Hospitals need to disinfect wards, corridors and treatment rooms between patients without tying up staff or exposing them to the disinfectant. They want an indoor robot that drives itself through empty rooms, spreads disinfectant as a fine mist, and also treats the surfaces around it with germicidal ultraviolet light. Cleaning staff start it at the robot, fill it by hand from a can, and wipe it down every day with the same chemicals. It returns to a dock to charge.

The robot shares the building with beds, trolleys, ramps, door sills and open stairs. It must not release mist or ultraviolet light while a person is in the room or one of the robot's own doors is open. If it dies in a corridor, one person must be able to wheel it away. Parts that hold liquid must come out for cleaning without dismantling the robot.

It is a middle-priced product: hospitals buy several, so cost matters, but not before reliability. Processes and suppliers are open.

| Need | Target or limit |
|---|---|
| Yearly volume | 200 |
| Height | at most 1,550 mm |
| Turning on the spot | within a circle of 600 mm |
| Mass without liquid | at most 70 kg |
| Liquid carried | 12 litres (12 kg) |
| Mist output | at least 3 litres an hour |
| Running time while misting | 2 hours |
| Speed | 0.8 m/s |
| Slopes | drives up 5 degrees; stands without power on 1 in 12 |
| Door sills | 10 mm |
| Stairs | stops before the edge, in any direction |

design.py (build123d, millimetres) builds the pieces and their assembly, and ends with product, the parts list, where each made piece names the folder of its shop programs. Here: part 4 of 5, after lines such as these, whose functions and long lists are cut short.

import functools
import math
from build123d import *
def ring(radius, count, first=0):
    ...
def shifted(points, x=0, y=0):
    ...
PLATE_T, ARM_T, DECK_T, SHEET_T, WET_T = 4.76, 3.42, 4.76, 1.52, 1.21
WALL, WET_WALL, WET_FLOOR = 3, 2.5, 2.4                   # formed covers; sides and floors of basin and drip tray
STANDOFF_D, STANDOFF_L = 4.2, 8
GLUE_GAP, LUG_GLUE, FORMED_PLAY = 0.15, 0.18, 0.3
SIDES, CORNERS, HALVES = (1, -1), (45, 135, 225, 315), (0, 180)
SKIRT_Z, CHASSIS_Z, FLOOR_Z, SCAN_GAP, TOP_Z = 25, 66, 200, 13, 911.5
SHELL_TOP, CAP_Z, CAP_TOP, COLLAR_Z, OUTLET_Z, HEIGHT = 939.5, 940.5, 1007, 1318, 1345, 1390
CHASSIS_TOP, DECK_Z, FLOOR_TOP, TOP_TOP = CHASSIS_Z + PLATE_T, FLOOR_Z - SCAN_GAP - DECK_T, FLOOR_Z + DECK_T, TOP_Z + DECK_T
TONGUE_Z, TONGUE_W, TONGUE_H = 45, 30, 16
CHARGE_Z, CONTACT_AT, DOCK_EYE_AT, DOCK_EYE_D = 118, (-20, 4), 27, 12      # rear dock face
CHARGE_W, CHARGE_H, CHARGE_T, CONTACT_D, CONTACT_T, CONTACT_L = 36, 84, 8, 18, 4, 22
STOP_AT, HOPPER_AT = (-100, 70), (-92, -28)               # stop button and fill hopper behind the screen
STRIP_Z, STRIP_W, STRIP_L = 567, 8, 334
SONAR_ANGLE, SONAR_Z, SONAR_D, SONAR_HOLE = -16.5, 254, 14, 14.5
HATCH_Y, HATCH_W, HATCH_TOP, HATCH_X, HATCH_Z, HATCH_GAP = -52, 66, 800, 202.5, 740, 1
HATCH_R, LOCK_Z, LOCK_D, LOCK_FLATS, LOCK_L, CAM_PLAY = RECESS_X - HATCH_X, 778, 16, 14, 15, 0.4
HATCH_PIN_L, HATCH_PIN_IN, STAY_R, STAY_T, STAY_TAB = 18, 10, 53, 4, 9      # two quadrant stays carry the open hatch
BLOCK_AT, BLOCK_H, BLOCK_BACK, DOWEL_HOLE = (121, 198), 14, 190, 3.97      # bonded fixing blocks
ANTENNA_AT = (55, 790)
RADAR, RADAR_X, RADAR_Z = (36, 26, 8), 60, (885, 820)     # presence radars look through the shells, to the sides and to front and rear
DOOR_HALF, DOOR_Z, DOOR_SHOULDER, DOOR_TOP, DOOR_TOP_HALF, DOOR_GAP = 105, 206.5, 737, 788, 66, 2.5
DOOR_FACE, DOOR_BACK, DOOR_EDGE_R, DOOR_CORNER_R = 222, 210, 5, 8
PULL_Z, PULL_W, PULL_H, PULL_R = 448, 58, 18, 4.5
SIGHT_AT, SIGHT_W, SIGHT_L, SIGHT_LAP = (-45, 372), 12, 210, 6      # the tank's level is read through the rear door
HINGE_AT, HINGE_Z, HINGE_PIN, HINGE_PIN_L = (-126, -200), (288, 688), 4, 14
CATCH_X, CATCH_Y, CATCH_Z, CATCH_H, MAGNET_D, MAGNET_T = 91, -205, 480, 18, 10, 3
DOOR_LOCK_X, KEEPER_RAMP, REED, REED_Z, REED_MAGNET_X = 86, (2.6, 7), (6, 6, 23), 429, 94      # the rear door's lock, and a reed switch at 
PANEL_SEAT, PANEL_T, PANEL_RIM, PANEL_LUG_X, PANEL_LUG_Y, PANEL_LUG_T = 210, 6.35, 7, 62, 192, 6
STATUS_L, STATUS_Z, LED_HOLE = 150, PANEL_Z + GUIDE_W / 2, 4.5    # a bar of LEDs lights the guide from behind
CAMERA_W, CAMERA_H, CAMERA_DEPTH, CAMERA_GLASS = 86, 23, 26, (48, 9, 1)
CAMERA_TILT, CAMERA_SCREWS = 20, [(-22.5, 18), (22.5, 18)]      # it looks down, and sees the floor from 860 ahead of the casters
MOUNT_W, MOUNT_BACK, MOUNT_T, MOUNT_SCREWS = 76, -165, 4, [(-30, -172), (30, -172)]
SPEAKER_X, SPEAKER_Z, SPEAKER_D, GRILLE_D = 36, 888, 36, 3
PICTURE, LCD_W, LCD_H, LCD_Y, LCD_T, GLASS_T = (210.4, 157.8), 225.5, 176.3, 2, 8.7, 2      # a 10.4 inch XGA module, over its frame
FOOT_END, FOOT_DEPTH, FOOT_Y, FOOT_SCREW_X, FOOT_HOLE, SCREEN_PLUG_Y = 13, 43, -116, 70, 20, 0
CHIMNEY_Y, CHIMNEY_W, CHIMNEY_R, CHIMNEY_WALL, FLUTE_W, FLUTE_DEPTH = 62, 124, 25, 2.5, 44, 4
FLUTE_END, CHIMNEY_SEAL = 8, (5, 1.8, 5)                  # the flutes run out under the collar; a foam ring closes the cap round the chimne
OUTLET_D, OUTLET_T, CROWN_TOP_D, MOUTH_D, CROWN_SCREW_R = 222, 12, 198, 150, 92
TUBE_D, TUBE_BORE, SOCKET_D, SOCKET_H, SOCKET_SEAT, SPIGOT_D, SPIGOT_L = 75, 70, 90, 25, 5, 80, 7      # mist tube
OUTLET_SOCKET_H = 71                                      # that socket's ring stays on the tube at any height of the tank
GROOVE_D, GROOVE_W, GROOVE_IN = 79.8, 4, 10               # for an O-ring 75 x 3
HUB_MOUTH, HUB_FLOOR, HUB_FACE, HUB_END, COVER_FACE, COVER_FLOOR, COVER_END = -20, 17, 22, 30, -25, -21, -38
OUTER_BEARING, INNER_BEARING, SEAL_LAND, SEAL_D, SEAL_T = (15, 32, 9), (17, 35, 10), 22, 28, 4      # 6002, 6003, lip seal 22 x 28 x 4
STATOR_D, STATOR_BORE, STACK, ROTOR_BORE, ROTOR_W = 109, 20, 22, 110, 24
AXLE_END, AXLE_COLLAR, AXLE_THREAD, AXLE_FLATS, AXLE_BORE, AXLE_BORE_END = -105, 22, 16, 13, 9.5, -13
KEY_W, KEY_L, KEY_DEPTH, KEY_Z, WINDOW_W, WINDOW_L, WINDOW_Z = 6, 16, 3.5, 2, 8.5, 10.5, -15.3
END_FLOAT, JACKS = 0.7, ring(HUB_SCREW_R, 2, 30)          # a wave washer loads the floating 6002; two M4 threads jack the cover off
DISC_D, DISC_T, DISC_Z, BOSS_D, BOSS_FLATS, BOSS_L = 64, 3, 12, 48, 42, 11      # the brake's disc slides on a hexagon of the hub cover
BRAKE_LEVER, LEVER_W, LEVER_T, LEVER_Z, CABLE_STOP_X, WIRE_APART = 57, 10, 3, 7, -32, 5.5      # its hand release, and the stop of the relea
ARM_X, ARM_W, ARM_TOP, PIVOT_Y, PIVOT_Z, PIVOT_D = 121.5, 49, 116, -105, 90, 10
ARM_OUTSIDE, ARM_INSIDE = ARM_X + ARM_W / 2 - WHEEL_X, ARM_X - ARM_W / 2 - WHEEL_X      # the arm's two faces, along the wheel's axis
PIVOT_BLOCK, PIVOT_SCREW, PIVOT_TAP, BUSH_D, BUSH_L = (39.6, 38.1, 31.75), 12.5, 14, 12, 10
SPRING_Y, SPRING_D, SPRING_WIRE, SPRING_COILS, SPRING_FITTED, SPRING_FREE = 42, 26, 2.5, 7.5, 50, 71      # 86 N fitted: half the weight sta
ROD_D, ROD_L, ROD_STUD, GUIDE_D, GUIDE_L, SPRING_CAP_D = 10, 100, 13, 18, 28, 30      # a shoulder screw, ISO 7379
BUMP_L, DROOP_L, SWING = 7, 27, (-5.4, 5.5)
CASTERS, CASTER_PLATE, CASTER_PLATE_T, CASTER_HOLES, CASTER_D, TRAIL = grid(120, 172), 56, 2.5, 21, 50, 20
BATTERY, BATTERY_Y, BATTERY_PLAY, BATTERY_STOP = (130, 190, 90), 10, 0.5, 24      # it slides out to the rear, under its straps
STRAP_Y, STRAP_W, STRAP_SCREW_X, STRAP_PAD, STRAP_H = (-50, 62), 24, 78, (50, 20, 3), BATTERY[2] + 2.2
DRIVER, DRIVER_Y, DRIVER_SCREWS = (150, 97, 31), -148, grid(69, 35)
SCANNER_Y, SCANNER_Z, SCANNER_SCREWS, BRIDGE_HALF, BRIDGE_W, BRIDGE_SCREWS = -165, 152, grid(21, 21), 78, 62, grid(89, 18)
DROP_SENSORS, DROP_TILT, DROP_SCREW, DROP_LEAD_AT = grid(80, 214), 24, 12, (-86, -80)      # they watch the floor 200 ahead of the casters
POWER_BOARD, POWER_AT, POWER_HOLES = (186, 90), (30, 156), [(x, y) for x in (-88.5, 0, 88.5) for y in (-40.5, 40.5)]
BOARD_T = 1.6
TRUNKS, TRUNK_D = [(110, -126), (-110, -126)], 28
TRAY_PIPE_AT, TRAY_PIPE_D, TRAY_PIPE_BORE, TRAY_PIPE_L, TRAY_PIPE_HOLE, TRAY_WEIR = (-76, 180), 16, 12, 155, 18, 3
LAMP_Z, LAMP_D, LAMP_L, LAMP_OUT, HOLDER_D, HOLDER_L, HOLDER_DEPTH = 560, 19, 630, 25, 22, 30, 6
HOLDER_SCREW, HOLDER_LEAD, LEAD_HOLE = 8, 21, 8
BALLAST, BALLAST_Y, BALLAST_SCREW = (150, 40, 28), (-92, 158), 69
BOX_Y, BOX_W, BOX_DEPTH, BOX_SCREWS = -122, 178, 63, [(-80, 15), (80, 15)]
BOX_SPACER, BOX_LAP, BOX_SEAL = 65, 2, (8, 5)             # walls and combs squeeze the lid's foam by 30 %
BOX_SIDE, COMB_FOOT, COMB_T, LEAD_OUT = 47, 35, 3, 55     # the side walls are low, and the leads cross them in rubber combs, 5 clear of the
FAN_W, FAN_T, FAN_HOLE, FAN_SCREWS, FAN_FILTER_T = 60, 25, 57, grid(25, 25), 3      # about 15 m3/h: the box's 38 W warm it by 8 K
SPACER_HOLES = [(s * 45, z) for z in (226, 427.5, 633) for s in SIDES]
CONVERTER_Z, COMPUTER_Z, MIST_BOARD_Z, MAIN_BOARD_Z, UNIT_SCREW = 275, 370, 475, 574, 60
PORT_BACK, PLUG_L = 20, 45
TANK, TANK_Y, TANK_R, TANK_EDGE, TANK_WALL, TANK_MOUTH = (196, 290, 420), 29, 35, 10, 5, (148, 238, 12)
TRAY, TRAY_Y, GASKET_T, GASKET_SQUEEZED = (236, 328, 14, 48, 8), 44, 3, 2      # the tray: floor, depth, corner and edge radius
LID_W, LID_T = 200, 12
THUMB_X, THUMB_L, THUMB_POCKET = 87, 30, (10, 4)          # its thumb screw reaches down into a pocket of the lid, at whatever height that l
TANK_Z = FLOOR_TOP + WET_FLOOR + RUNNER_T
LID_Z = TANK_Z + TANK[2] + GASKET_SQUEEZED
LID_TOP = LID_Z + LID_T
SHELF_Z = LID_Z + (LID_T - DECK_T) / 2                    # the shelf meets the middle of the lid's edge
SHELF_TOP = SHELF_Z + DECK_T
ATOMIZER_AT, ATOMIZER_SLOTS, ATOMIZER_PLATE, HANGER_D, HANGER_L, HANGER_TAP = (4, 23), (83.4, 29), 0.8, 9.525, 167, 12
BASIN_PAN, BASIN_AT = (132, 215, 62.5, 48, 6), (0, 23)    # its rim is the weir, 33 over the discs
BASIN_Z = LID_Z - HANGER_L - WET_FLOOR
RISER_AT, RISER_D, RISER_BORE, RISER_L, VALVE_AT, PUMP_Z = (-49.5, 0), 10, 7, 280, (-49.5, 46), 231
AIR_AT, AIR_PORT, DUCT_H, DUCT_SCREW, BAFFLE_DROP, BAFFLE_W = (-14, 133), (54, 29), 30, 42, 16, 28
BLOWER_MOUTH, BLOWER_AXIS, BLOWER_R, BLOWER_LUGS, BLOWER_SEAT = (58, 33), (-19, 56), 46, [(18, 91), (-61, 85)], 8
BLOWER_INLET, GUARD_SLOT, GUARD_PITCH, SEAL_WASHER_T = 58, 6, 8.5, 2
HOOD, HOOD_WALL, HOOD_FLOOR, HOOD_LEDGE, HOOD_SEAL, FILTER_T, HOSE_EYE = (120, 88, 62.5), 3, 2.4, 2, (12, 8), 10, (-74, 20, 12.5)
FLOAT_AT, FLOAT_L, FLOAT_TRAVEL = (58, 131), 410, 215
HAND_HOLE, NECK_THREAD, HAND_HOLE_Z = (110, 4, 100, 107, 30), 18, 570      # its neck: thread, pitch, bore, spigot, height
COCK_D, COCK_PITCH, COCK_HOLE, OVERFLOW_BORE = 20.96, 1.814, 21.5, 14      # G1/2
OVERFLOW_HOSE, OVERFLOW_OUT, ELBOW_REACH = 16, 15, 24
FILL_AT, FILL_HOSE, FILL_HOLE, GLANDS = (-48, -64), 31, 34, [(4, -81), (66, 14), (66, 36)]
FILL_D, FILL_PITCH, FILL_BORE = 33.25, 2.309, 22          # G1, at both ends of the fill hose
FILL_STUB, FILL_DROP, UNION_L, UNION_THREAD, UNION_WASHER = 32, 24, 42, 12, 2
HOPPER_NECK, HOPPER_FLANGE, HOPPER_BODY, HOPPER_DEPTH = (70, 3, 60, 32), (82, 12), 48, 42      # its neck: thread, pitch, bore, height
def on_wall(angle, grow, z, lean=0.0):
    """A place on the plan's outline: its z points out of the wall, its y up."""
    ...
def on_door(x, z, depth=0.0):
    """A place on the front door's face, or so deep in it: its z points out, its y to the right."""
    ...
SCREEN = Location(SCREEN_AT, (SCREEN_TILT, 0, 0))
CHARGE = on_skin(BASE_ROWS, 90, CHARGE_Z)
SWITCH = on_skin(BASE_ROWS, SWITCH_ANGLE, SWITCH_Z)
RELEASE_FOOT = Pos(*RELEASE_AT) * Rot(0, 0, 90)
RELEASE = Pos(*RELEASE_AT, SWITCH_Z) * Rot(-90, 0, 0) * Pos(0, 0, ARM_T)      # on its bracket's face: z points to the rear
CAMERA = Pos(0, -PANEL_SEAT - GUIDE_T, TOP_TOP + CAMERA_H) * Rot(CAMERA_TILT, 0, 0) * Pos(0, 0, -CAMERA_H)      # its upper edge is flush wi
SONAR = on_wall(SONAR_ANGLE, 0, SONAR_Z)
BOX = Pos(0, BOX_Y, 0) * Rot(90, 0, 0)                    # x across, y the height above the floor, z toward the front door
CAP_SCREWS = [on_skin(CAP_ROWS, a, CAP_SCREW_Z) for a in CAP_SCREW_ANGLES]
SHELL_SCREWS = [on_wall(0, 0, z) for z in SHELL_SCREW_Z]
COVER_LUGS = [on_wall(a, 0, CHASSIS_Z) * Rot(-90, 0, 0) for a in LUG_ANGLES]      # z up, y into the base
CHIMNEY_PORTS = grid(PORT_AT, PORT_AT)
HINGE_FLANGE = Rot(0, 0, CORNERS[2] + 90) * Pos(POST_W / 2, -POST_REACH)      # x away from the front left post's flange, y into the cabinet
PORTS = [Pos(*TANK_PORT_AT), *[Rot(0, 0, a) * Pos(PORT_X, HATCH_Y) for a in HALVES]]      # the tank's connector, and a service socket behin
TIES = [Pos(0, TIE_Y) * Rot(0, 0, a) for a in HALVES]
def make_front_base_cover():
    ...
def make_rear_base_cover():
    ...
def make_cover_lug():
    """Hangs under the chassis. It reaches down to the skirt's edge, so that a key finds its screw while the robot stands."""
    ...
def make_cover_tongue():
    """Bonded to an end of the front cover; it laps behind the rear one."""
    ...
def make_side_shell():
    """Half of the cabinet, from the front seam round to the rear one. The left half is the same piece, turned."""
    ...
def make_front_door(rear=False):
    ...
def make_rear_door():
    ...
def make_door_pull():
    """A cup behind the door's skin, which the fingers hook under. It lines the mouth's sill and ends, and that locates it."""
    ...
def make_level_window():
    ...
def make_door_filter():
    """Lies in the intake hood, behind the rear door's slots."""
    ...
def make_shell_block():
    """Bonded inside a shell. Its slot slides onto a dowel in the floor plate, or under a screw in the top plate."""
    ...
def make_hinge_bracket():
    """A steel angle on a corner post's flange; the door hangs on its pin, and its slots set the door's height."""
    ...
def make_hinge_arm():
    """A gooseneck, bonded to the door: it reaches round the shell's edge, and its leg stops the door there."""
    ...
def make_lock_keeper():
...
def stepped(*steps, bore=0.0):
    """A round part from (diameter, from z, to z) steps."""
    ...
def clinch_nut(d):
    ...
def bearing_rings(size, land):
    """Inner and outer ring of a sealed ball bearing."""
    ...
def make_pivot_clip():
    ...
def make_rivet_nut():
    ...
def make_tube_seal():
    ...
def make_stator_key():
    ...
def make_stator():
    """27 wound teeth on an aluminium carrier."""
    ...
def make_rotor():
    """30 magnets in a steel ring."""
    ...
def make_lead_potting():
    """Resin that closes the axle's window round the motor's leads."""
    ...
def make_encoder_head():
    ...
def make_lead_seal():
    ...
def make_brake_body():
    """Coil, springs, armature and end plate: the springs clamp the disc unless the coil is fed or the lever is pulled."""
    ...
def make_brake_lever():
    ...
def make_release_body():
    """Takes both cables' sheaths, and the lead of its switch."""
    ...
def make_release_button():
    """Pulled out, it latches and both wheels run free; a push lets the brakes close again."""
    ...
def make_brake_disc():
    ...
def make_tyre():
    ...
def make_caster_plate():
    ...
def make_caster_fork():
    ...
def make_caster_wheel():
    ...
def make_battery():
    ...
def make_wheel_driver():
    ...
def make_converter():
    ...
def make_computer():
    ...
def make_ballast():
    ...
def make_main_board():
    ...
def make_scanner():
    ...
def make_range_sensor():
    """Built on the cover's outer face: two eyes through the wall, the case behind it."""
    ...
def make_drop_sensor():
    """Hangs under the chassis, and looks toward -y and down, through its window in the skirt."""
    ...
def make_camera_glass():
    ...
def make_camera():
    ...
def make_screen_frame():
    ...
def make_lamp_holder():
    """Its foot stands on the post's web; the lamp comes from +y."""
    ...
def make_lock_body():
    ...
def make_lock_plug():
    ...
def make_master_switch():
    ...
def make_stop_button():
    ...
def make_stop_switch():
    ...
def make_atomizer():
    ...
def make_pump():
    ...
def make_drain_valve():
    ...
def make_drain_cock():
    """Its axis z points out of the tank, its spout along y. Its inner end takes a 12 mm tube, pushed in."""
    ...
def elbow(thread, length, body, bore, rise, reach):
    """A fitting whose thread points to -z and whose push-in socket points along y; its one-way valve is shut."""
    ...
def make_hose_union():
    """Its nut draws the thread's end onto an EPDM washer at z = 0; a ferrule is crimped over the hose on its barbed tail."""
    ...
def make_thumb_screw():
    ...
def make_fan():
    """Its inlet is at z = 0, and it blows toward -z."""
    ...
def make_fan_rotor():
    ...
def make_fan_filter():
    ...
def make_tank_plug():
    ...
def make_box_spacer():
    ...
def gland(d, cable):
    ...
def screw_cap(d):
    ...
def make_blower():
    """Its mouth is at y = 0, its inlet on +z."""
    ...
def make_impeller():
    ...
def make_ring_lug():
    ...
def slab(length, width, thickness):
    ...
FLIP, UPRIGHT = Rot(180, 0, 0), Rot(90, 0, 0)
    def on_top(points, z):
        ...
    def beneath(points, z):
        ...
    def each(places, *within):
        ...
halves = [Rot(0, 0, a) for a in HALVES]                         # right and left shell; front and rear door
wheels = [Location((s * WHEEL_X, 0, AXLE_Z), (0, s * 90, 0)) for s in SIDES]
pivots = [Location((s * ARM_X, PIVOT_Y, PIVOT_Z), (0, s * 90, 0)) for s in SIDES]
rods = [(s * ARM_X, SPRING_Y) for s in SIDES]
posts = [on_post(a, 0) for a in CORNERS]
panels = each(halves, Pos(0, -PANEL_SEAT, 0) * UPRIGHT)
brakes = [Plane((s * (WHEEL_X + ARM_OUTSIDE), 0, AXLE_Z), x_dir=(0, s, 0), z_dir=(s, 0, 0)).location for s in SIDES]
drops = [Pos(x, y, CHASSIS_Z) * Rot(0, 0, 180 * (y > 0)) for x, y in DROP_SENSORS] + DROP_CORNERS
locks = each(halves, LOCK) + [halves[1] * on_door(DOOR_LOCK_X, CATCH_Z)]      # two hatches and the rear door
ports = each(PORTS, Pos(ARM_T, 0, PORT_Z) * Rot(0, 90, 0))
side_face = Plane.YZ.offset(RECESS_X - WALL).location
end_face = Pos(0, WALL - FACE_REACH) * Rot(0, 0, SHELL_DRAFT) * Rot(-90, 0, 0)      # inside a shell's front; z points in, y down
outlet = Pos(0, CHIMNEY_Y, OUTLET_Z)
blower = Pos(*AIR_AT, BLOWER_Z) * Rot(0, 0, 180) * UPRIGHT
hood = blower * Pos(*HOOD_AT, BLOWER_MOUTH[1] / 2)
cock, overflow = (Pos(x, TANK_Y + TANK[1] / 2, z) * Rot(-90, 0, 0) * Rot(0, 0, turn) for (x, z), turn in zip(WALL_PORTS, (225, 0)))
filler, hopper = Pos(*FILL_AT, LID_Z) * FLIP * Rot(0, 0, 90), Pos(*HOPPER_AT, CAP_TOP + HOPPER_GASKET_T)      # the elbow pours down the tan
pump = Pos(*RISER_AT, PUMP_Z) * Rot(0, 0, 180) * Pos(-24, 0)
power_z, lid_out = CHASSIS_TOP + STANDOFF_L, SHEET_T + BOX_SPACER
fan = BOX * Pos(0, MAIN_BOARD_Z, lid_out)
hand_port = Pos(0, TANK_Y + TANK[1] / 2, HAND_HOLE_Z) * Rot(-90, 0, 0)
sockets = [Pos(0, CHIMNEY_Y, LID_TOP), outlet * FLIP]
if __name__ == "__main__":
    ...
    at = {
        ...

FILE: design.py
        "Board standoff": each([BOX], *on_top(BOARD_HOLES, 0)),
        "Board screw": each([BOX], *on_top(BOARD_HOLES, STANDOFF_L + BOARD_T)),
        "Unit nut": each([BOX], *beneath(UNIT_HOLES + SPACER_HOLES, 0)),
        "Box spacer": each([BOX], *on_top(SPACER_HOLES, SHEET_T)),
        "Box lid screw": each([BOX], *on_top(SPACER_HOLES, lid_out + SHEET_T)),
        "Fan screw": each([fan], *on_top(FAN_SCREWS, SHEET_T + FAN_FILTER_T)),
        "Fan nut": each([fan], *beneath(FAN_SCREWS, -FAN_T)),
        "Unit screw": each([BOX], *on_top(UNIT_HOLES, SHEET_T + 2)),
        "Box screw": on_top(BOX_FEET, FLOOR_TOP + SHEET_T) + beneath(BOX_FEET, SHELF_Z - SHEET_T),
        "Chimney screw": beneath(shifted(CHIMNEY_PORTS, y=CHIMNEY_Y), TOP_Z),
        "Camera screw": each([CAMERA], *beneath(CAMERA_SCREWS, -MOUNT_T)),
        "Mount screw": on_top(MOUNT_SCREWS, TOP_TOP + MOUNT_T),
        "Panel screw": on_top(PANEL_FEET, TOP_TOP + PANEL_LUG_T),
        "Panel lug": each(halves, *[Pos(s * PANEL_LUG_X, -PANEL_LUG_Y, TOP_TOP) for s in SIDES]),
        "Speaker": each(panels[1:], *beneath([(s * SPEAKER_X, SPEAKER_Z) for s in SIDES], -3)),
        "Shell block": each(halves, *[Pos(0, 0, z + BLOCK_H / 2) * turn for z in (FLOOR_TOP, TOP_TOP) for turn in (Location(), FLIP)]),
        "Block dowel": on_top(BLOCKS, FLOOR_Z),
        "Block screw": on_top(BLOCKS, TOP_TOP + BLOCK_H),
        "Shell screw": each(halves, *SHELL_SCREWS),
        "Side sonar": each(halves, SONAR),
        "Presence radar": each(halves, end_face * Pos(RADAR_X, -RADAR_Z[1], GLUE_GAP), on_wall(0, -WALL - 0.2, RADAR_Z[0]) * FLIP),
        "Hatch pin": each(halves, *[Pos(HATCH_X, HATCH_Y + s * (HATCH_W / 2 - HATCH_PIN_IN), HATCH_Z) * Rot(-s * 90, 0, 0) for s in SIDES]),
        "Lock nut": [lock * Pos(0, 0, -WALL - play) * FLIP for lock, play in zip(locks, (0.02, 0.02, 0.2))],
        "Lock cam": each(locks, Pos(0, 0, -LOCK_L - 0.1) * Rot(0, 180, 0)),
        "Cam screw": each(locks, Pos(0, 0, -LOCK_L - 0.1 - SHEET_T) * FLIP),
        "Hinge pin": each(halves, *[Pos(*HINGE_AT, z - ARM_T) for z in HINGE_Z]),
        "Frame magnet": [Pos(CATCH_X, CATCH_Y + MAGNET_T + 0.2, CATCH_Z) * UPRIGHT],
        "Door magnet": [Pos(CATCH_X, CATCH_Y - MAGNET_T - 0.2, CATCH_Z) * Rot(-90, 0, 0)],
        "Switch magnet": each(halves, on_door(REED_MAGNET_X, REED_Z, WALL + GLUE_GAP) * FLIP),

        "Door pull": each(halves, Pos(0, -DOOR_FACE, PULL_Z) * UPRIGHT),
        "Housing screw": beneath([(s * FOOT_SCREW_X, FOOT_Y) for s in SIDES], CAP_TOP - WALL),
        "Cap screw": CAP_SCREWS,
        "Outlet screw": each([outlet], *on_top(CHIMNEY_PORTS, OUTLET_T - 5)),
        "Crown screw": each([outlet], *beneath(ring(CROWN_SCREW_R, 4), 4)),
    }

    def copies(name, piece):
        return [place * piece for place in at[name]]

    def placed(places, piece):
        return [place * piece for place in places]

    outer_rings, inner_rings = bearing_rings(OUTER_BEARING, 20.4), bearing_rings(INNER_BEARING, 22.8)
    outer_seats, inner_seats = each(wheels, Pos(0, 0, HUB_FLOOR)), each(wheels, Pos(0, 0, COVER_FLOOR - INNER_BEARING[2]))
    lamp_holder, magnet = make_lamp_holder(), stepped((MAGNET_D, 0, MAGNET_T))
    panel_nut, m16_nut = nut(22, 26, 4), nut(16, 20, 4)
    m4_lock_nut = nut(4, 7, 3.2) + stepped((6.6, 3.2, 5), bore=4)
    float_stop = 3 - FLOAT_L

    assembly = Compound(children=[
        Pos(0, 0, CHASSIS_Z) * make_chassis(),  # Chassis-1
        *placed(on_top(CASTERS, CHASSIS_Z), make_caster_plate()),  # Caster plate
        *placed(on_top(CASTERS, CHASSIS_Z), make_caster_fork()),  # Caster fork
        *placed([Location((x, y + TRAIL, CASTER_D / 2), (0, 90, 0)) for x, y in CASTERS], make_caster_wheel()),  # Caster wheel
        *copies("Caster screw", button_screw(5, 8)),  # Caster screw
        *placed([Pos(s * ARM_X, PIVOT_Y, CHASSIS_TOP) for s in SIDES], make_pivot_block()),  # Pivot block
        *copies("Pivot bush", stepped((BUSH_D + 0.08, 1 - BUSH_L, 0), (18, 0, 1), bore=PIVOT_D + 0.04)),  # Pivot bush
        *copies("Pivot screw", cap_screw(6, 16)),  # Pivot screw
        Pos(ARM_X, 0, 0) * make_right_arm(),  # Right arm-1
        Pos(-ARM_X, 0, 0) * make_left_arm(),  # Left arm-1
        *copies("Pivot pin", make_pivot_pin()),  # Pivot pin
        *placed(each(pivots, Pos(0, 0, -ARM_W / 2 - 1.35)), make_pivot_clip()),  # Pivot clip
        *placed(on_top(rods, CHASSIS_TOP), stepped((8, -ROD_STUD, 0), (ROD_D, 0, ROD_L), (16, ROD_L, ROD_L + 7))),  # Spring rod
        *placed(on_top(rods, ARM_TOP + SPRING_FITTED), make_spring_cap()),  # Spring cap
        *copies("Rod nut", nut(8, 13, 6.8)),  # Rod nut
        *placed(on_top(rods, ARM_TOP), make_suspension_spring()),  # Suspension spring
        *placed(on_top(rods, ARM_TOP + SPRING_FITTED - GUIDE_L - BUMP_L), sleeve(0.97 * ROD_D, GUIDE_D, BUMP_L)),  # Bump buffer
        *placed(on_top(rods, CHASSIS_TOP), sleeve(0.97 * ROD_D, GUIDE_D, DROOP_L)),  # Droop buffer
        *placed(wheels, make_axle()),  # Axle
        *copies("Axle nut", nut(AXLE_THREAD, 24, 8)),  # Axle nut
        *placed(each(wheels, Pos(KEY_DEPTH - STATOR_BORE / 2, 0, KEY_Z)), make_stator_key()),  # Stator key
        *placed(wheels, make_stator()),  # Wheel stator
        *placed(wheels, make_encoder_head()),  # Encoder head
        *placed(outer_seats, outer_rings[0]),  # Hub bearing inner ring
        *placed(outer_seats, outer_rings[1]),  # Hub bearing outer ring
        *placed(inner_seats, inner_rings[0]),  # Cover bearing inner ring
        *placed(inner_seats, inner_rings[1]),  # Cover bearing outer ring
        *placed(wheels, make_hub()),  # Hub
        *placed(wheels, make_rotor()),  # Wheel rotor
        *placed(wheels, make_tyre()),  # Tyre
        *placed(wheels, make_hub_cover()),  # Hub cover
        *placed(each(wheels, Pos(0, 0, COVER_FLOOR)), sleeve(40, 54, 2)),  # Encoder ring
        *placed(each(wheels, Pos(0, 0, COVER_END)), sleeve(SEAL_LAND, SEAL_D, SEAL_T)),  # Axle seal
        *placed(each(wheels, Pos(0, 0, ARM_OUTSIDE)), make_seal_sleeve()),  # Seal sleeve
        *placed(each(wheels, Pos(0, 0, ARM_INSIDE + ARM_T + 0.03)), make_arm_spacer()),  # Arm spacer
        *placed(each(wheels, Pos(0, 0, AXLE_END)), make_lead_seal()),  # Lead seal
        *placed(wheels, make_lead_potting()),  # Lead potting
        *copies("Hub screw", cap_screw(4, 14)),  # Hub screw
        *placed(each(wheels, Pos(0, 0, HUB_FLOOR - END_FLOAT)), sleeve(15.2, 20, END_FLOAT)),  # Wave washer
        *placed(brakes, make_brake_body()),  # Brake body
        *placed(each(brakes, Pos(0, 0, LEVER_Z)), make_brake_lever()),  # Brake lever
        *placed(each(wheels, Pos(0, 0, ARM_OUTSIDE + DISC_Z)), make_brake_disc()),  # Brake disc
        *copies("Brake screw", cap_screw(4, 16)),  # Brake screw
        *placed(drops, make_drop_sensor()),  # Drop sensor
        *copies("Drop sensor screw", button_screw(3, 6)),  # Drop sensor screw
        Pos(*DROP_LEAD_AT, CHASSIS_TOP) * stepped((LEAD_HOLE + 2, 0, 1.2), (LEAD_HOLE, -6, 0), bore=LEAD_HOLE - 2),  # Chassis bush-1
        Pos(0, BATTERY_Y, CHASSIS_TOP) * make_battery_tray(),  # Battery tray-1
        Pos(0, BATTERY_Y, CHASSIS_TOP + SHEET_T) * make_battery(),  # Battery-1
        *placed([Pos(0, y, CHASSIS_TOP + SHEET_T) for y in STRAP_Y], make_battery_strap()),  # Battery strap
        *placed([Pos(0, y, CHASSIS_TOP + SHEET_T + STRAP_H - STRAP_PAD[2]) for y in STRAP_Y], make_strap_pad()),  # Strap pad
        *copies("Strap screw", button_screw(4, 8)),  # Strap screw
        Pos(0, DRIVER_Y, CHASSIS_TOP) * make_wheel_driver(),  # Wheel driver-1
        *copies("Driver screw", button_screw(4, 6)),  # Driver screw
        Pos(0, SCANNER_Y, CHASSIS_TOP) * make_scanner_bridge(),  # Scanner bridge-1
        Pos(0, SCANNER_Y, SCANNER_Z) * make_scanner(),  # Laser scanner-1
        *copies("Scanner screw", button_screw(3, 6)),  # Scanner screw
        *copies("Bridge screw", button_screw(4, 6)),  # Bridge screw
        Pos(*POWER_AT, CHASSIS_TOP) * make_board_carrier(),  # Board carrier-1
        *copies("Carrier standoff", sleeve(3, STANDOFF_D, STANDOFF_L)),  # Carrier standoff
        *copies("Carrier screw", button_screw(4, 6)),  # Carrier screw
        Pos(*POWER_AT, power_z) * make_power_board(),  # Power board-1
        *copies("Power board screw", button_screw(3, 6)),  # Power board screw
        *copies("Deck spacer", make_deck_spacer()),  # Deck spacer
        *copies("Spacer screw", cap_screw(6, 16)),  # Spacer screw
        Location() * make_front_base_cover(),  # Front base cover-1
        Location() * make_rear_base_cover(),  # Rear base cover-1
        *placed(COVER_LUGS, make_cover_lug()),  # Cover lug
        *placed([Pos(0, 0, TONGUE_Z) * Rot(0, a, 0) for a in HALVES], make_cover_tongue()),  # Cover tongue
        Pos(0, 0, DECK_Z) * make_base_deck(),  # Base deck-1
        *copies("Cover screw", cap_screw(4, 40)),  # Cover screw
        *copies("Rear cover screw", button_screw(4, 8)),  # Rear cover screw
        *copies("Range sensor", make_range_sensor()),  # Range sensor
        CHARGE * make_charge_block(),  # Charge block-1
        *copies("Charge contact", make_charge_contact()),  # Charge contact
        *copies("Contact back nut", nut(6, 10, 3)),  # Contact back nut
        *copies("Ring lug", make_ring_lug()),  # Ring lug
        *copies("Contact nut", nut(6, 10, 5.2)),  # Contact nut
        CHARGE * Pos(0, DOCK_EYE_AT, CHARGE_T) * stepped((DOCK_EYE_D, -22, 0)),  # Dock receiver-1
        SWITCH * make_master_switch(),  # Master switch-1
        Pos(0, 0, CHASSIS_TOP) * RELEASE_FOOT * make_release_bracket(),  # Release bracket-1
        *copies("Release washer", sleeve(4.3, 9, 0.8)),  # Release washer
        *copies("Release screw", button_screw(4, 8)),  # Release screw
        RELEASE * make_release_body(),  # Release body-1
        RELEASE * make_release_button(),  # Release button-1
        *copies("Switch nut", panel_nut),  # Switch nut
        *copies("Gap spacer", make_gap_spacer()),  # Gap spacer
        Pos(0, 0, FLOOR_Z) * make_floor_plate(),  # Floor plate-1
        *copies("Floor screw", cap_screw(6, 30)),  # Floor screw
        *copies("Trunk bush", stepped((TRUNK_D + 4, 0, 1.5), (TRUNK_D, -6, 0), bore=TRUNK_D - 4)),  # Trunk bush
        *placed(each(posts, Pos(0, POST_MID)), make_corner_post()),  # Corner post
        *copies("Post nut", clinch_nut(5)),  # Post nut
        *copies("Flange nut", clinch_nut(4)),  # Flange nut
        *copies("Foot screw", button_screw(5, 10)),  # Foot screw
        *copies("Lamp cup", lamp_holder),  # Lamp cup
        *copies("Cup screw", button_screw(4, 8)),  # Cup screw
        *placed(each(posts, Pos(0, LAMP_Z, LAMP_OUT) * UPRIGHT), stepped((LAMP_D, -LAMP_L / 2, LAMP_L / 2))),  # UV lamp
        *copies("Lamp socket", lamp_holder),  # Lamp socket
        *copies("Socket screw", button_screw(4, 8)),  # Socket screw
        *copies("Lead bush", stepped((LEAD_HOLE + 2, 0, 1.2), (LEAD_HOLE, -1.5, 0), bore=LEAD_HOLE - 2)),  # Lead bush
        Pos(0, TRAY_Y, FLOOR_TOP) * make_drip_tray(),  # Drip tray-1
        Pos(*TRAY_PIPE_AT, FLOOR_TOP + WET_FLOOR + TRAY_WEIR - TRAY_PIPE_L) * make_tray_pipe(),  # Tray pipe-1
        *placed(each([Pos(0, TANK_Y, FLOOR_TOP + WET_FLOOR)], *halves), make_tank_runner()),  # Tank runner
        *copies("Runner screw", tapping_screw(4.2, 16)),  # Runner screw
        Pos(0, TANK_Y, TANK_Z) * make_tank(),  # Tank-1
        *copies("Rivet nut", make_rivet_nut()),  # Rivet nut
        *copies("Lid washer", sleeve(5.3, 10, 1)),  # Lid washer
        hand_port * make_service_neck(),  # Service neck-1
        hand_port * Pos(0, 0, HAND_HOLE[4] - 15) * screw_cap(HAND_HOLE[0]),  # Service cap-1
        cock * make_drain_cock(),  # Drain cock-1
        overflow * elbow(COCK_D, 14, 23, OVERFLOW_HOSE, OVERFLOW_OUT, ELBOW_REACH),  # Overflow elbow-1
        *copies("Wall nut", nut(COCK_D, 26, 6)),  # Wall nut
        Pos(0, TANK_Y, LID_Z - (GASKET_T + GASKET_SQUEEZED) / 2) * make_lid_gasket(),  # Lid gasket-1
        Pos(0, 0, LID_Z) * make_tank_lid(),  # Tank lid-1
        *copies("Lid screw", button_screw(5, 25)),  # Lid screw
        *placed(each(TIES, Pos(0, 0, SHELF_TOP)), make_tank_tie()),  # Tank tie
        *copies("Tie screw", button_screw(5, 8)),  # Tie screw
        *copies("Thumb screw", make_thumb_screw()),  # Thumb screw
        sockets[0] * make_tube_socket(),  # Tube socket-1
        sockets[1] * make_outlet_socket(),  # Outlet socket-1
        *placed([socket * Pos(0, 0, height - GROOVE_IN) for socket, height in zip(sockets, (SOCKET_H, OUTLET_SOCKET_H))], make_tube_seal()),  # Tube seal
        filler * elbow(FILL_D, FILL_STUB, FILL_HOSE, FILL_HOSE - 6, FILL_DROP, ELBOW_REACH),  # Fill elbow-1
        Pos(*FILL_AT, LID_TOP) * nut(FILL_D, 38, 6),  # Fill nut-1
        *copies("Hose union", make_hose_union()),  # Hose union
        hopper * make_fill_hopper(),  # Fill hopper-1
        Pos(*HOPPER_AT, CAP_TOP) * make_hopper_gasket(),  # Hopper gasket-1
        hopper * Pos(0, 0, HOPPER_NECK[3] - 15) * screw_cap(HOPPER_NECK[0]),  # Hopper cap-1
        *copies("Hopper screw", tapping_screw(3.5, 13)),  # Hopper screw
        *copies("Lid gland", gland(12, 5)),  # Lid gland
        Pos(*BASIN_AT, BASIN_Z) * make_basin(),  # Basin-1
        Pos(*ATOMIZER_AT, BASIN_Z + WET_FLOOR) * Rot(0, 0, 90) * make_atomizer(),  # Atomizer-1
        *copies("Atomizer screw", button_screw(4, 10)),  # Atomizer screw
        *copies("Atomizer nut", m4_lock_nut),  # Atomizer nut
        *copies("Basin hanger", make_basin_hanger()),  # Basin hanger
        *copies("Basin screw", button_screw(4, 12)),  # Basin screw
        *copies("Sealing washer", sleeve(4.1, 10, SEAL_WASHER_T)),  # Sealing washer
        *copies("Hanger screw", button_screw(4, 20)),  # Hanger screw
        Pos(*RISER_AT, BASIN_Z) * FLIP * gland(16, RISER_D - 0.09),  # Riser gland-1
        Pos(*VALVE_AT, BASIN_Z) * make_drain_valve(),  # Drain valve-1
        *copies("Basin nut", m16_nut),  # Basin nut
        Pos(*RISER_AT, PUMP_Z + 32) * make_riser(),  # Riser-1
        pump * make_pump(),  # Pump-1
        Pos(*FLOAT_AT, LID_Z) * stepped((12, 0, LID_T + 9), (20, -4, 0), (8, -FLOAT_L, -4), (14, -FLOAT_L, float_stop),
                                        (14, float_stop + 28 + FLOAT_TRAVEL, float_stop + 31 + FLOAT_TRAVEL)),  # Level stem-1
        Pos(*FLOAT_AT, LID_Z + float_stop) * sleeve(8.6, 28, 28),  # Level float-1
        Pos(*FLOAT_AT, LID_TOP) * nut(12, 18, 6),  # Level nut-1
        Pos(*AIR_AT, LID_Z - SEAL_WASHER_T) * FLIP * make_baffle(),  # Baffle-1
        Pos(*AIR_AT, LID_TOP) * Rot(0, 0, 180) * make_air_duct(),  # Air duct-1
        *copies("Duct screw", button_screw(4, 25)),  # Duct screw
        *copies("Baffle nut", m4_lock_nut),  # Baffle nut
        blower * make_blower(),  # Blower-1
        blower * Pos(*BLOWER_AXIS, 2 - BLOWER_MOUTH[1] / 2) * make_impeller(),  # Impeller-1
        *copies("Blower screw", button_screw(4, 12)),  # Blower screw
        hood * make_intake_hood(),  # Intake hood-1
        hood * Pos(0, 0, HOOD[2] - FILTER_T) * make_door_filter(),  # Door filter-1
        hood * Pos(0, 0, HOOD[2]) * make_hood_seal(),  # Hood seal-1
        *copies("Hood screw", button_screw(4, 8)),  # Hood screw
        Pos(0, 0, SHELF_Z) * make_shelf(),  # Shelf-1
        *copies("Shelf screw", button_screw(4, 6)),  # Shelf screw
        *placed([Pos(0, y, TOP_TOP) for y in BALLAST_Y], make_ballast()),  # Lamp ballast
        *copies("Ballast screw", button_screw(4, 6)),  # Ballast screw
        *placed(each(PORTS, Pos(0, 0, SHELF_TOP)), make_port_bracket()),  # Port bracket
        *copies("Port screw", button_screw(4, 8)),  # Port screw
        ports[0] * stepped((22, -PORT_BACK, 0), (29, 0, 3), (20, 3, 13)),  # Tank socket-1
        ports[0] * make_tank_plug(),  # Tank plug-1
        *placed(ports[1:], stepped((22, -PORT_BACK, 0), (29, 0, 3), (24, 3, 10))),  # Service socket
        *copies("Port nut", panel_nut),  # Port nut
        BOX * Pos(0, BOX_MID) * make_board_box(),  # Board box-1
        BOX * Pos(BOX_W / 2 - SHEET_T, BOX_MID) * Rot(0, -90, 0) * make_right_cable_comb(),  # Right cable comb-1
        BOX * Pos(SHEET_T + COMB_T - BOX_W / 2, BOX_MID) * Rot(0, -90, 0) * make_left_cable_comb(),  # Left cable comb-1
        *copies("Board standoff", sleeve(3, STANDOFF_D, STANDOFF_L)),  # Board standoff
        *copies("Unit nut", clinch_nut(4)),  # Unit nut
        BOX * Pos(0, CONVERTER_Z, SHEET_T) * make_converter(),  # Step-up converter-1
        BOX * Pos(0, COMPUTER_Z, SHEET_T) * make_computer(),  # Navigation computer-1
        BOX * Pos(0, MIST_BOARD_Z, STANDOFF_L) * make_mist_board(),  # Mist board-1
        BOX * Pos(0, MAIN_BOARD_Z, STANDOFF_L) * make_main_board(),  # Main board-1
        *copies("Board screw", button_screw(3, 6)),  # Board screw
        *copies("Unit screw", button_screw(4, 6)),  # Unit screw
        *copies("Box screw", button_screw(4, 6)),  # Box screw
        *copies("Box spacer", make_box_spacer()),  # Box spacer
        BOX * Pos(0, BOX_MID, lid_out) * make_box_lid(),  # Box lid-1
        BOX * Pos(0, BOX_MID, lid_out - BOX_SEAL[1]) * foam_frame(BOX_W + 2 * BOX_LAP, BOX_H - 1, *BOX_SEAL),  # Box seal-1
        *copies("Box lid screw", button_screw(4, 6)),  # Box lid screw
        fan * make_fan(),  # Box fan-1
        fan * make_fan_rotor(),  # Fan rotor-1
        fan * Pos(0, 0, SHEET_T) * make_fan_filter(),  # Fan filter-1
        *copies("Fan screw", cap_screw(4, 35)),  # Fan screw
        *copies("Fan nut", m4_lock_nut),  # Fan nut
        Pos(0, 0, TOP_Z) * make_top_plate(),  # Top plate-1
        *copies("Head screw", button_screw(5, 10)),  # Head screw
        Pos(0, CHIMNEY_Y, TOP_TOP) * make_chimney(),  # Chimney-1
        *copies("Chimney screw", tapping_screw(4.8, 19)),  # Chimney screw
        Pos(0, 0, TOP_TOP) * make_camera_mount(),  # Camera mount-1
        *copies("Mount screw", button_screw(4, 8)),  # Mount screw
        CAMERA * make_camera(),  # Depth camera-1
        CAMERA * Pos(0, 0, CAMERA_H / 2 + 1) * make_camera_glass(),  # Camera glass-1
        *copies("Camera screw", button_screw(3, 8)),  # Camera screw
        panels[0] * make_sensor_panel(),  # Sensor panel-1
        panels[1] * make_speaker_panel(),  # Speaker panel-1
        *placed(panels, make_light_guide()),  # Light guide
        *placed(each(panels, Pos(0, STATUS_Z + 1, -WALL) * FLIP), slab(STATUS_L, 8, 4)),  # Status light
        *copies("Panel lug", make_panel_lug()),  # Panel lug
        *copies("Speaker", stepped((SPEAKER_D, 0, 5), (22, 5, 15))),  # Speaker
        *copies("Panel screw", button_screw(4, 10)),  # Panel screw
        *placed(halves, make_side_shell()),  # Side shell
        *copies("Shell block", make_shell_block()),  # Shell block
        *copies("Block dowel", stepped((4, 0, 12))),  # Block dowel
        *copies("Block screw", cap_screw(4, 18)),  # Block screw
        *copies("Shell screw", button_screw(4, 8)),  # Shell screw
        *placed(each(halves, Pos(0, 0, DOOR_TOP + DOOR_GAP + 0.5)), make_seam_strip()),  # Seam strip
        *placed(each(halves, side_face * Pos(0, STRIP_Z)), make_light_strip()),  # Light strip
        *placed(each(halves, side_face * Pos(0, STRIP_Z) * FLIP), slab(14, STRIP_L, 4)),  # LED bar
        *placed(each(halves, side_face * Pos(*ANTENNA_AT) * FLIP), slab(20, 80, 1)),  # Antenna
        *copies("Side sonar", stepped((18, 0, 1.5), (SONAR_D, -20, 0))),  # Side sonar
        *copies("Presence radar", slab(*RADAR)),  # Presence radar
        *placed(each(halves, Pos(HATCH_X, HATCH_Y, HATCH_Z)), make_hatch_frame()),  # Hatch frame
        *placed(each(halves, Pos(HATCH_X, HATCH_Y, HATCH_Z)), make_hatch()),  # Hatch
        *copies("Hatch pin", stepped((2, 0, HATCH_PIN_L))),  # Hatch pin
        *placed(locks, make_lock_body()),  # Lock body
        *placed(locks, make_lock_plug()),  # Lock plug
        *copies("Lock nut", m16_nut),  # Lock nut
        *copies("Lock cam", make_lock_cam()),  # Lock cam
        *copies("Cam screw", button_screw(4, 6)),  # Cam screw
        *placed(each(halves, *[HINGE_FLANGE * Pos(0, 0, z) for z in HINGE_Z]), make_hinge_bracket()),  # Hinge bracket
        *copies("Hinge screw", button_screw(4, 8)),  # Hinge screw
        halves[0] * Pos(0, 0, CATCH_Z) * make_catch_block(),  # Catch block-1
        halves[1] * Pos(0, 0, CATCH_Z) * make_lock_keeper(),  # Lock keeper-1
        *copies("Keeper screw", button_screw(4, 12)),  # Keeper screw
        *copies("Door switch", slab(REED[0], REED[2], REED[1])),  # Door switch
        *copies("Frame magnet", magnet),  # Frame magnet
        halves[0] * make_front_door(),  # Front door-1
        halves[1] * make_rear_door(),  # Rear door-1
        *placed(each(halves, *[Pos(0, 0, z) for z in HINGE_Z]), make_hinge_arm()),  # Hinge arm
        *copies("Hinge pin", stepped((HINGE_PIN, 0, HINGE_PIN_L))),  # Hinge pin
        Pos(0, 0, CATCH_Z) * make_catch_lug(),  # Catch lug-1
        *copies("Door magnet", magnet),  # Door magnet
        *copies("Door pull", make_door_pull()),  # Door pull
        halves[1] * on_door(*SIGHT_AT, 2 * WALL + GLUE_GAP) * Rot(0, 0, 90) * make_level_window(),  # Level window-1
        *copies("Switch magnet", slab(*REED[::-1])),  # Switch magnet
        Location() * make_cap(),  # Cap-1
        Pos(0, CHIMNEY_Y, CAP_TOP - WALL - CHIMNEY_SEAL[2]) * make_chimney_seal(),  # Chimney seal-1
        SCREEN * make_screen_housing(),  # Screen housing-1
        SCREEN * make_screen_frame(),  # Screen frame-1
        SCREEN * Pos(0, 0, -1) * slab(*PICTURE, 1),  # Touch screen-1
        *copies("Housing screw", tapping_screw(4.2, 16)),  # Housing screw
        Pos(*STOP_AT, CAP_TOP) * make_stop_switch(),  # Stop switch-1
        Pos(*STOP_AT, CAP_TOP) * make_stop_button(),  # Stop button-1
        Pos(*STOP_AT, CAP_TOP - WALL) * FLIP * panel_nut,  # Stop nut-1
        *copies("Cap screw", button_screw(3, 8)),  # Cap screw
        Pos(0, CHIMNEY_Y, TUBE_Z) * make_mist_tube(),  # Mist tube-1
        Pos(0, CHIMNEY_Y, COLLAR_Z) * make_chimney_collar(),  # Chimney collar-1
        *placed([Pos(0, CHIMNEY_Y, COLLAR_Z) * Rot(0, 0, 90 * k) for k in range(4)], make_flute_end()),  # Flute end
        outlet * make_outlet_base(),  # Outlet base-1

        *copies("Outlet screw", tapping_screw(4.8, 50)),  # Outlet screw
        outlet * Pos(0, 0, OUTLET_T) * make_outlet_crown(),  # Outlet crown-1
        *copies("Crown screw", tapping_screw(4.2, 19)),  # Crown screw
    ])

    # ------------------------------------------------------------ Pieces

    def made(material, finish, *names, **more):
        return {name: {"folder": name.lower().replace(" ", "_"), "material": material, "finish": finish, **more} for name in names}

    def standard(size, *names):
        return {name: {"bought": size} for name in names}

    def unit(name, finish, material, grams, *threads):
        return {"bought": name, "finish": finish, "material": material, "grams": grams, **({"threads": list(threads)} if threads else {})}

    def thread(male, d, pitch, z0, z1, x=0, y=0):
        return {"male": male, "d": d, "pitch": pitch, "from": [x, y, z0], "to": [x, y, z1]}

    WHITE, BLACK, GREY, BLUE, STEEL, FRAME = "#f1f1f5 plastic", "black plastic", "#b9b8c6 plastic", "#1f4fd0 plastic", "zinc steel", "black paint"
    CASTER = "swivel plate caster 50 mm, PU tread, 40 kg"
    MOTOR = "frameless outrunner motor 124 x 22, 27 slots, 30 poles, 24 V 150 W, 5 N m, with Hall sensors"
    DISPLAY = "10.4 inch touch display in a black frame, 12 V 6 W"
    LOCK_UNIT, STOP_UNIT = "quarter-turn cam lock 16 mm", "emergency stop button 22 mm, latching, 2 NC contacts 6 A"
    BLOWER, LEVEL = "centrifugal blower 97 x 33 with brushless motor, 24 V 12 W, 40 m3/h", "reed chain level sensor, 410 mm stem with float and EPDM seal"
    BRAKE = "spring-applied pancake brake 84 x 18, 4 N m, released by 24 V 10 W or by its hand lever, 20 N"
    RELEASE_UNIT = "latching pull knob 22 mm for two Bowden cables, 20 mm stroke, with a switch of 2 poles, 24 V 3 A"
    FAN, CAMERA_UNIT = "axial fan 60 x 25 with brushless motor, 12 V 2 W, 35 m3/h", "depth camera 86 x 23 x 26, 87 x 58 degrees, USB 5 V 2 W"
    m22_nut = unit("panel nut M22x1", BLACK, "PA6", 2, thread(False, 22, 1, 0, 4))
    m16_lock_nut = unit("lock nut M16x1.5, PP", "grey plastic", "PP", 1, thread(False, 16, 1.5, 0, 4))
    holder_thread = thread(False, 4, 0.7, 0, 9, y=HOLDER_SCREW)

    pieces = {
        **made("ABS", WHITE, "Front base cover", "Rear base cover", "Cover lug", "Cover tongue", "Side shell", "Front door", "Rear door", "Hatch", "Hatch frame",
               "Shell block", "Hinge arm", "Catch block", "Lock keeper", "Catch lug", "Panel lug"),
        **made("ABS", GREY, "Cap", "Sensor panel", "Speaker panel"),
        **made("PETG", "#f1f1f5 paint", "Screen housing", "Flute end"),
        **made("PETG", "#77767c paint", "Chimney collar"),
        **made("ABS", BLACK, "Door pull", "Seam strip", "Charge block", "Camera mount"),
        **made("PETG", BLACK, "Air duct", "Intake hood"),
        **made("rubber EPDM", "black rubber", "Right cable comb", "Left cable comb", "Hopper gasket"),
        **made("acrylic", BLUE, "Light guide", "Light strip"),
        **made("acrylic", "clear", "Level window"),
        **made("foam", "dark grey foam", "Door filter", "Lid gasket", "Strap pad", "Hood seal", "Chimney seal"),
        **made("HDPE", WHITE, "Outlet base", "Outlet crown", "Tank", "Tank lid", "Tube socket", "Outlet socket", "Service neck", "Basin", "Drip tray", "Tray pipe",
               "Tank runner", "Fill hopper"),
        **made("PVC", "grey plastic", "Mist tube", "Riser"),
        **made("stainless steel 316", "stainless steel", "Basin hanger", "Baffle", "Seal sleeve", "Tank tie"),
        **made("mild steel S235", FRAME, "Chassis", "Base deck", "Floor plate", "Shelf", "Top plate", "Right arm", "Left arm"),
        **made("steel DC01", STEEL, "Battery tray", "Battery strap", "Board carrier", "Scanner bridge", "Lock cam"),
        **made("mild steel S235", STEEL, "Port bracket", "Release bracket", "Hinge bracket"),
        **made("free-cutting steel 11SMnPb30", STEEL, "Deck spacer", "Arm spacer"),
        **made("free-cutting steel 11SMnPb30", "blackened steel", "Gap spacer"),
        **made("steel C45", "blackened steel", "Axle", "Pivot pin"),
        **made("spring steel", "blackened steel", "Suspension spring"),
        **made("aluminium 6061-T6", "aluminium", "Hub", "Hub cover", "Pivot block", "Spring cap"),
        **made("aluminium 5052-H32", "aluminium", "Corner post", "Board box", "Box lid"),
        **made("aluminium 6063-T6", "#f1f1f5 paint", "Chimney"),
        **made("brass C360", "nickel", "Charge contact"),
        **made("FR4", "green plastic", "Power board", "Mist board"),
        **standard("ISO7380 M3x6", "Scanner screw", "Power board screw", "Board screw", "Drop sensor screw"),
        **standard("ISO7380 M3x8", "Camera screw", "Cap screw"),
        **standard("ISO7380 M4x6", "Driver screw", "Bridge screw", "Carrier screw", "Shelf screw", "Ballast screw", "Box lid screw", "Box screw", "Unit screw",
                   "Cam screw"),
        **standard("ISO7380 M4x8", "Strap screw", "Cup screw", "Socket screw", "Hood screw", "Shell screw", "Rear cover screw", "Port screw", "Hinge screw",
                   "Release screw", "Mount screw"),
        **standard("ISO7380 M4x10", "Panel screw", "Atomizer screw"),
        **standard("ISO7380 M4x12", "Basin screw", "Blower screw", "Keeper screw"),
        **standard("ISO7380 M4x20", "Hanger screw"),
        **standard("ISO7380 M4x25", "Duct screw"),
        **standard("ISO7380 M5x8", "Caster screw", "Tie screw"),
        **standard("ISO7380 M5x10", "Foot screw", "Head screw"),
        **standard("ISO7380 M5x25", "Lid screw"),
        **standard("ISO4762 M4x14", "Hub screw"),
        **standard("ISO4762 M4x16", "Brake screw"),
        **standard("ISO4762 M4x18", "Block screw"),
        **standard("ISO4762 M4x35", "Fan screw"),
        **standard("ISO4762 M4x40", "Cover screw"),
        **standard("ISO4762 M6x16", "Pivot screw", "Spacer screw"),
        **standard("ISO4762 M6x30", "Floor screw"),
        **standard("TAPPING 3.5x13", "Hopper screw"),
        **standard("TAPPING 4.2x16", "Housing screw", "Runner screw"),
        **standard("TAPPING 4.2x19", "Crown screw"),
        **standard("TAPPING 4.8x19", "Chimney screw"),
        **standard("TAPPING 4.8x50", "Outlet screw"),
        **standard("ISO10511 M4", "Baffle nut", "Atomizer nut", "Fan nut"),
        **standard("ISO7089 M4", "Release washer"),
        **standard("ISO7089 M5", "Lid washer"),
        **standard("ISO4035 M6", "Contact back nut"),
        **standard("ISO4032 M6", "Contact nut"),
        **standard("ISO4032 M8", "Rod nut"),
        **standard("ISO4035 M12x1.5", "Level nut"),
        **standard("ISO4035 M16x1.5", "Axle nut"),
        **standard("CLINCH M4", "Unit nut", "Flange nut"),
        **standard("CLINCH M5", "Post nut"),
        **standard("STANDOFF M3x8", "Board standoff", "Carrier standoff"),
        **standard("DIN6799 8", "Pivot clip"),
        **standard("ISO2338 2x18", "Hatch pin"),
        **standard("ISO2338 4x12", "Block dowel"),
        **standard("ISO2338 4x14", "Hinge pin"),
        **standard("MAGNET 10x3", "Frame magnet", "Door magnet"),
        **standard("BEARING 6002", "Hub bearing inner ring", "Hub bearing outer ring"),
        **standard("BEARING 6003", "Cover bearing inner ring", "Cover bearing outer ring"),
        **standard("ORING 75x3", "Tube seal"),
        **standard("GLAND M12", "Lid gland"),
        **standard("GLAND M16", "Riser gland"),
        "Caster plate": unit(CASTER, STEEL, "steel", 95),
        "Caster fork": unit(CASTER, STEEL, "steel", 90),
        "Caster wheel": unit(CASTER, "dark grey plastic", "PA6", 45),
        "Pivot bush": unit("flanged polymer bush 10 x 12 x 10", "dark grey plastic", "acetal (POM)", 1),
        "Spring rod": unit("shoulder screw ISO 7379 10 x 100, M8", "blackened steel", "steel", 75, thread(True, 8, 1.25, 0, -ROD_STUD)),
        "Bump buffer": unit("rubber buffer ring 10 x 18 x 7", "black rubber", "rubber NR", 2),
        "Droop buffer": unit("rubber buffer tube 10 x 18 x 27", "black rubber", "rubber NR", 6),
        "Stator key": unit("parallel key DIN 6885 A 6 x 6 x 16", "steel", "steel", 4),
        "Wheel stator": unit(MOTOR, "copper", "steel", 1050),
        "Wheel rotor": unit(MOTOR, "blackened steel", "steel", 430),
        "Encoder head": unit("magnetic encoder read head, 1024 lines, 5 V", "green plastic", "FR4", 6),
        "Encoder ring": unit("magnetic encoder ring 40 x 54 x 2", BLACK, "steel", 10),
        "Axle seal": unit("lip seal 22 x 28 x 4", "black rubber", "rubber NBR", 3),
        "Lead seal": unit("four-hole cable seal 10 x 10, for a 9.5 mm bore", "black rubber", "rubber NBR", 1),
        "Wave washer": unit("wave spring washer 15 x 20, 1.6 high when free, 40 N at 0.7", "blackened steel", "spring steel", 1),
        "Brake body": unit(BRAKE, STEEL, "steel", 440),
        "Brake lever": unit(BRAKE, STEEL, "steel", 7),
        "Brake disc": unit(BRAKE, "dark grey plastic", "bakelite", 25),
        "Drop sensor": unit("time-of-flight floor sensor, 25 degrees, 50 Hz, 5 V, bus", BLACK, "ABS", 6),
        "Lead potting": unit("polyurethane potting resin", BLACK, "TPU", 1),
        "Tyre": unit("polyurethane tyre ring 170 x 45, bore 140, for bonding", "dark grey rubber", "TPU", 370),
        "Battery": unit("lithium battery pack 24 V 30 Ah, 40 A, of 42 cells 21700, with protection board, thermistor, RS485 gauge and pull loop", "#27406b plastic", "ABS", 4300),
        "Wheel driver": unit("two-axis brushless servo driver 24 V, 2 x 15 A, 30 A peak, CAN", "black paint", "aluminium", 430),
        "Laser scanner": unit("single-line laser scanner, 25 m, 5 V 2 W", BLACK, "PC", 150, *[thread(False, 3, 0.5, 0, 6, x, y) for x, y in SCANNER_SCREWS]),
        "Range sensor": unit("twin-eye infrared range sensor, 5 V, bus, with two keyed sockets", BLACK, "ABS", 6),
        "Ring lug": unit("ring cable lug M6, 2.5 mm2", "tin", "copper", 2),
        "Dock receiver": unit("infrared dock receiver 12 mm, 5 V", BLACK, "PC", 5),
        "Master switch": unit("round rocker switch 22 mm, 2 poles, 24 V 30 A", BLACK, "PA6", 25, thread(True, 22, 1, 0, -14)),
        "Release body": unit(RELEASE_UNIT, BLACK, "PA6", 45, thread(True, 22, 1, 0, -14)),
        "Release button": unit(RELEASE_UNIT, "yellow plastic", "PA6", 25),
        "Switch nut": m22_nut, "Port nut": m22_nut, "Stop nut": m22_nut, "Basin nut": m16_lock_nut, "Lock nut": m16_lock_nut,
        "Trunk bush": unit("cable bush 28 mm", BLACK, "PA6", 2),
        "Lead bush": unit("cable bush 8 mm", BLACK, "PA6", 1),
        "Chassis bush": unit("cable bush 8 mm, for plate to 5 mm", BLACK, "PA6", 1),
        "UV lamp": unit("UV-C germicidal lamp T6 19 x 630, 25 W, four pins at one end, in a shatter-proof FEP sleeve", "#8fa3e0 plastic", "glass", 90),
        "Lamp socket": unit("four-pin ceramic lamp socket 22 mm", "white plastic", "ceramic", 30, holder_thread),
        "Lamp cup": unit("ceramic lamp end cup 22 mm with a silicone cushion", "white plastic", "ceramic", 28, holder_thread),
        "Lamp ballast": unit("electronic ballast 24 V for 2 x 25 W UV-C lamps", "white paint", "aluminium", 190),
        "Rivet nut": unit("closed-end blind rivet nut M5, A4 stainless", "stainless steel", "stainless steel 316", 3, thread(False, 5, 0.8, 1, -14)),
        "Sealing washer": unit("sealing washer M4, A4 stainless with bonded EPDM", "stainless steel", "stainless steel 316", 1),
        "Drain cock": unit("bulkhead drain cock G1/2 with EPDM seal, push-in for 12 mm tube, PP", "grey plastic", "PP", 35, thread(True, COCK_D, COCK_PITCH, 0, -16)),
        "Overflow elbow": unit("bulkhead elbow G1/2 with EPDM seal and duckbill valve, for 16 mm hose, PP", "grey plastic", "PP", 18, thread(True, COCK_D, COCK_PITCH, 0, -14)),
        "Wall nut": unit("lock nut G1/2, PP", "grey plastic", "PP", 2, thread(False, COCK_D, COCK_PITCH, 0, 6)),
        "Service cap": unit("screw cap M110x4 with EPDM liner, PP", BLUE, "PP", 45, thread(False, *HAND_HOLE[:2], 0, 15)),
        "Fill elbow": unit("bulkhead elbow G1 with EPDM seal and flap valve, PP", "grey plastic", "PP", 32, thread(True, FILL_D, FILL_PITCH, 0, -FILL_STUB)),
        "Fill nut": unit("lock nut G1, PP", "grey plastic", "PP", 3, thread(False, FILL_D, FILL_PITCH, 0, 6)),
        "Hose union": unit("hose end G1 with swivel nut and EPDM washer, crimped on PVC hose 25 x 31, A4 stainless", "stainless steel", "stainless steel 316", 95,
                           thread(False, FILL_D, FILL_PITCH, 0, -UNION_THREAD)),
        "Hopper cap": unit("screw cap M70x3 with EPDM liner, PP", GREY, "PP", 20, thread(False, *HOPPER_NECK[:2], 0, 15)),
        "Thumb screw": unit("knurled thumb screw DIN 653 M6 x 30 with a locking patch, A4 stainless", "stainless steel", "stainless steel 316", 23,
                            thread(True, 6, 1, 0, -THUMB_L)),
        "Atomizer": unit("six-disc ultrasonic atomizer 1.7 MHz, 36 V 4.5 A, 3.5 L/h, with dry-run and heat cut-out", "stainless steel", "stainless steel 304", 1150),
        "Drain valve": unit("submersible solenoid valve, normally open, 24 V 5 W, PP", BLACK, "PP", 95, thread(True, 16, 1.5, 0, 9)),
        "Pump": unit("submersible brushless pump 24 V 5 W, 2 L/min, magnetic drive", BLACK, "ABS", 80),
        "Level stem": unit(LEVEL, "stainless steel", "stainless steel 316", 95, thread(True, 12, 1.5, 2, LID_T + 9)),
        "Level float": unit(LEVEL, "white plastic", "PP", 9),
        "Blower": unit(BLOWER, BLACK, "PBT-GF30", 130, *[thread(False, 4, 0.7, -16.5, 16.5, x, y) for x, y in BLOWER_LUGS]),
        "Impeller": unit(BLOWER, BLACK, "PBT-GF30", 55),
        "Tank socket": unit("sealed panel socket 22 mm, 12 poles, 5 A", BLACK, "PA6", 20, thread(True, 22, 1, 0, -14), thread(True, 20, 1, 3, 13)),
        "Tank plug": unit("sealed cable plug with coupling nut, 12 poles, 5 A", BLACK, "PA6", 22, thread(False, 20, 1, 3, 13)),
        "Box spacer": unit("hexagon spacer M4 x 65, male and female", "nickel", "brass", 21, thread(True, 4, 0.7, 0, -5),
                           thread(False, 4, 0.7, BOX_SPACER, BOX_SPACER - 10)),
        "Box seal": unit("self-adhesive EPDM foam strip 8 x 5", "dark grey foam", "foam", 7),
        "Box fan": unit(FAN, BLACK, "PBT-GF30", 45),
        "Fan rotor": unit(FAN, BLACK, "PBT-GF30", 20),
        "Fan filter": unit("fan guard 60 mm with filter mat", BLACK, "PA6", 8),
        "Service socket": unit("panel USB service socket 22 mm", BLACK, "PA6", 18, thread(True, 22, 1, 0, -14)),
        "Step-up converter": unit("step-up converter 24 V to 36 V 200 W, with enable input", "aluminium", "aluminium", 400),
        "Navigation computer": unit("fanless navigation computer with six-axis inertial unit, 24 V 15 W", "dark grey paint", "aluminium", 520),
        "Main board": unit("six-core single-board computer 146 x 104, 12 V 8 W", "#1b5e3a plastic", "FR4", 160),
        "Depth camera": unit(CAMERA_UNIT, BLACK, "aluminium", 71, *[thread(False, 3, 0.5, 0, 6, x, y) for x, y in CAMERA_SCREWS]),
        "Camera glass": unit(CAMERA_UNIT, "#dcdde4 plastic", "glass", 1),
        "Speaker": unit("loudspeaker 36 mm, 8 ohm 3 W", BLACK, "steel", 28),
        "LED bar": unit("blue LED bar 334 mm, 24 V 3 W", "white plastic", "PC", 22),
        "Status light": unit("blue LED bar 150 mm, 24 V 1 W", "white plastic", "PC", 8),
        "Antenna": unit("adhesive antenna 80 x 20, wireless LAN and 4G", BLACK, "PET", 3),
        "Side sonar": unit("ultrasonic sensor 14 mm, 5 V, bus", "grey plastic", "ABS", 8),
        "Presence radar": unit("24 GHz presence radar, 120 degrees, 6 m, senses breathing, 24 V, contact shut while clear", BLACK, "ABS", 9),
        "Door switch": unit("reed switch 23 x 6 x 6, normally open, 0.5 A", "white plastic", "ABS", 3),
        "Switch magnet": unit("cased magnet 23 x 6 x 6 for a reed switch", "white plastic", "ABS", 3),
        "Lock body": unit(LOCK_UNIT, "chrome", "zinc", 14, thread(True, LOCK_D, 1.5, 0, -LOCK_L)),
        "Lock plug": unit(LOCK_UNIT, "dark grey paint", "zinc", 9, thread(False, 4, 0.7, -LOCK_L - SHEET_T, 8 - LOCK_L - SHEET_T)),
        "Screen frame": unit(DISPLAY, BLACK, "aluminium", 470),
        "Touch screen": unit(DISPLAY, "#26107a plastic", "glass", 90),
        "Stop switch": unit(STOP_UNIT, "yellow plastic", "PA6", 35, thread(True, 22, 1, 0, -14)),
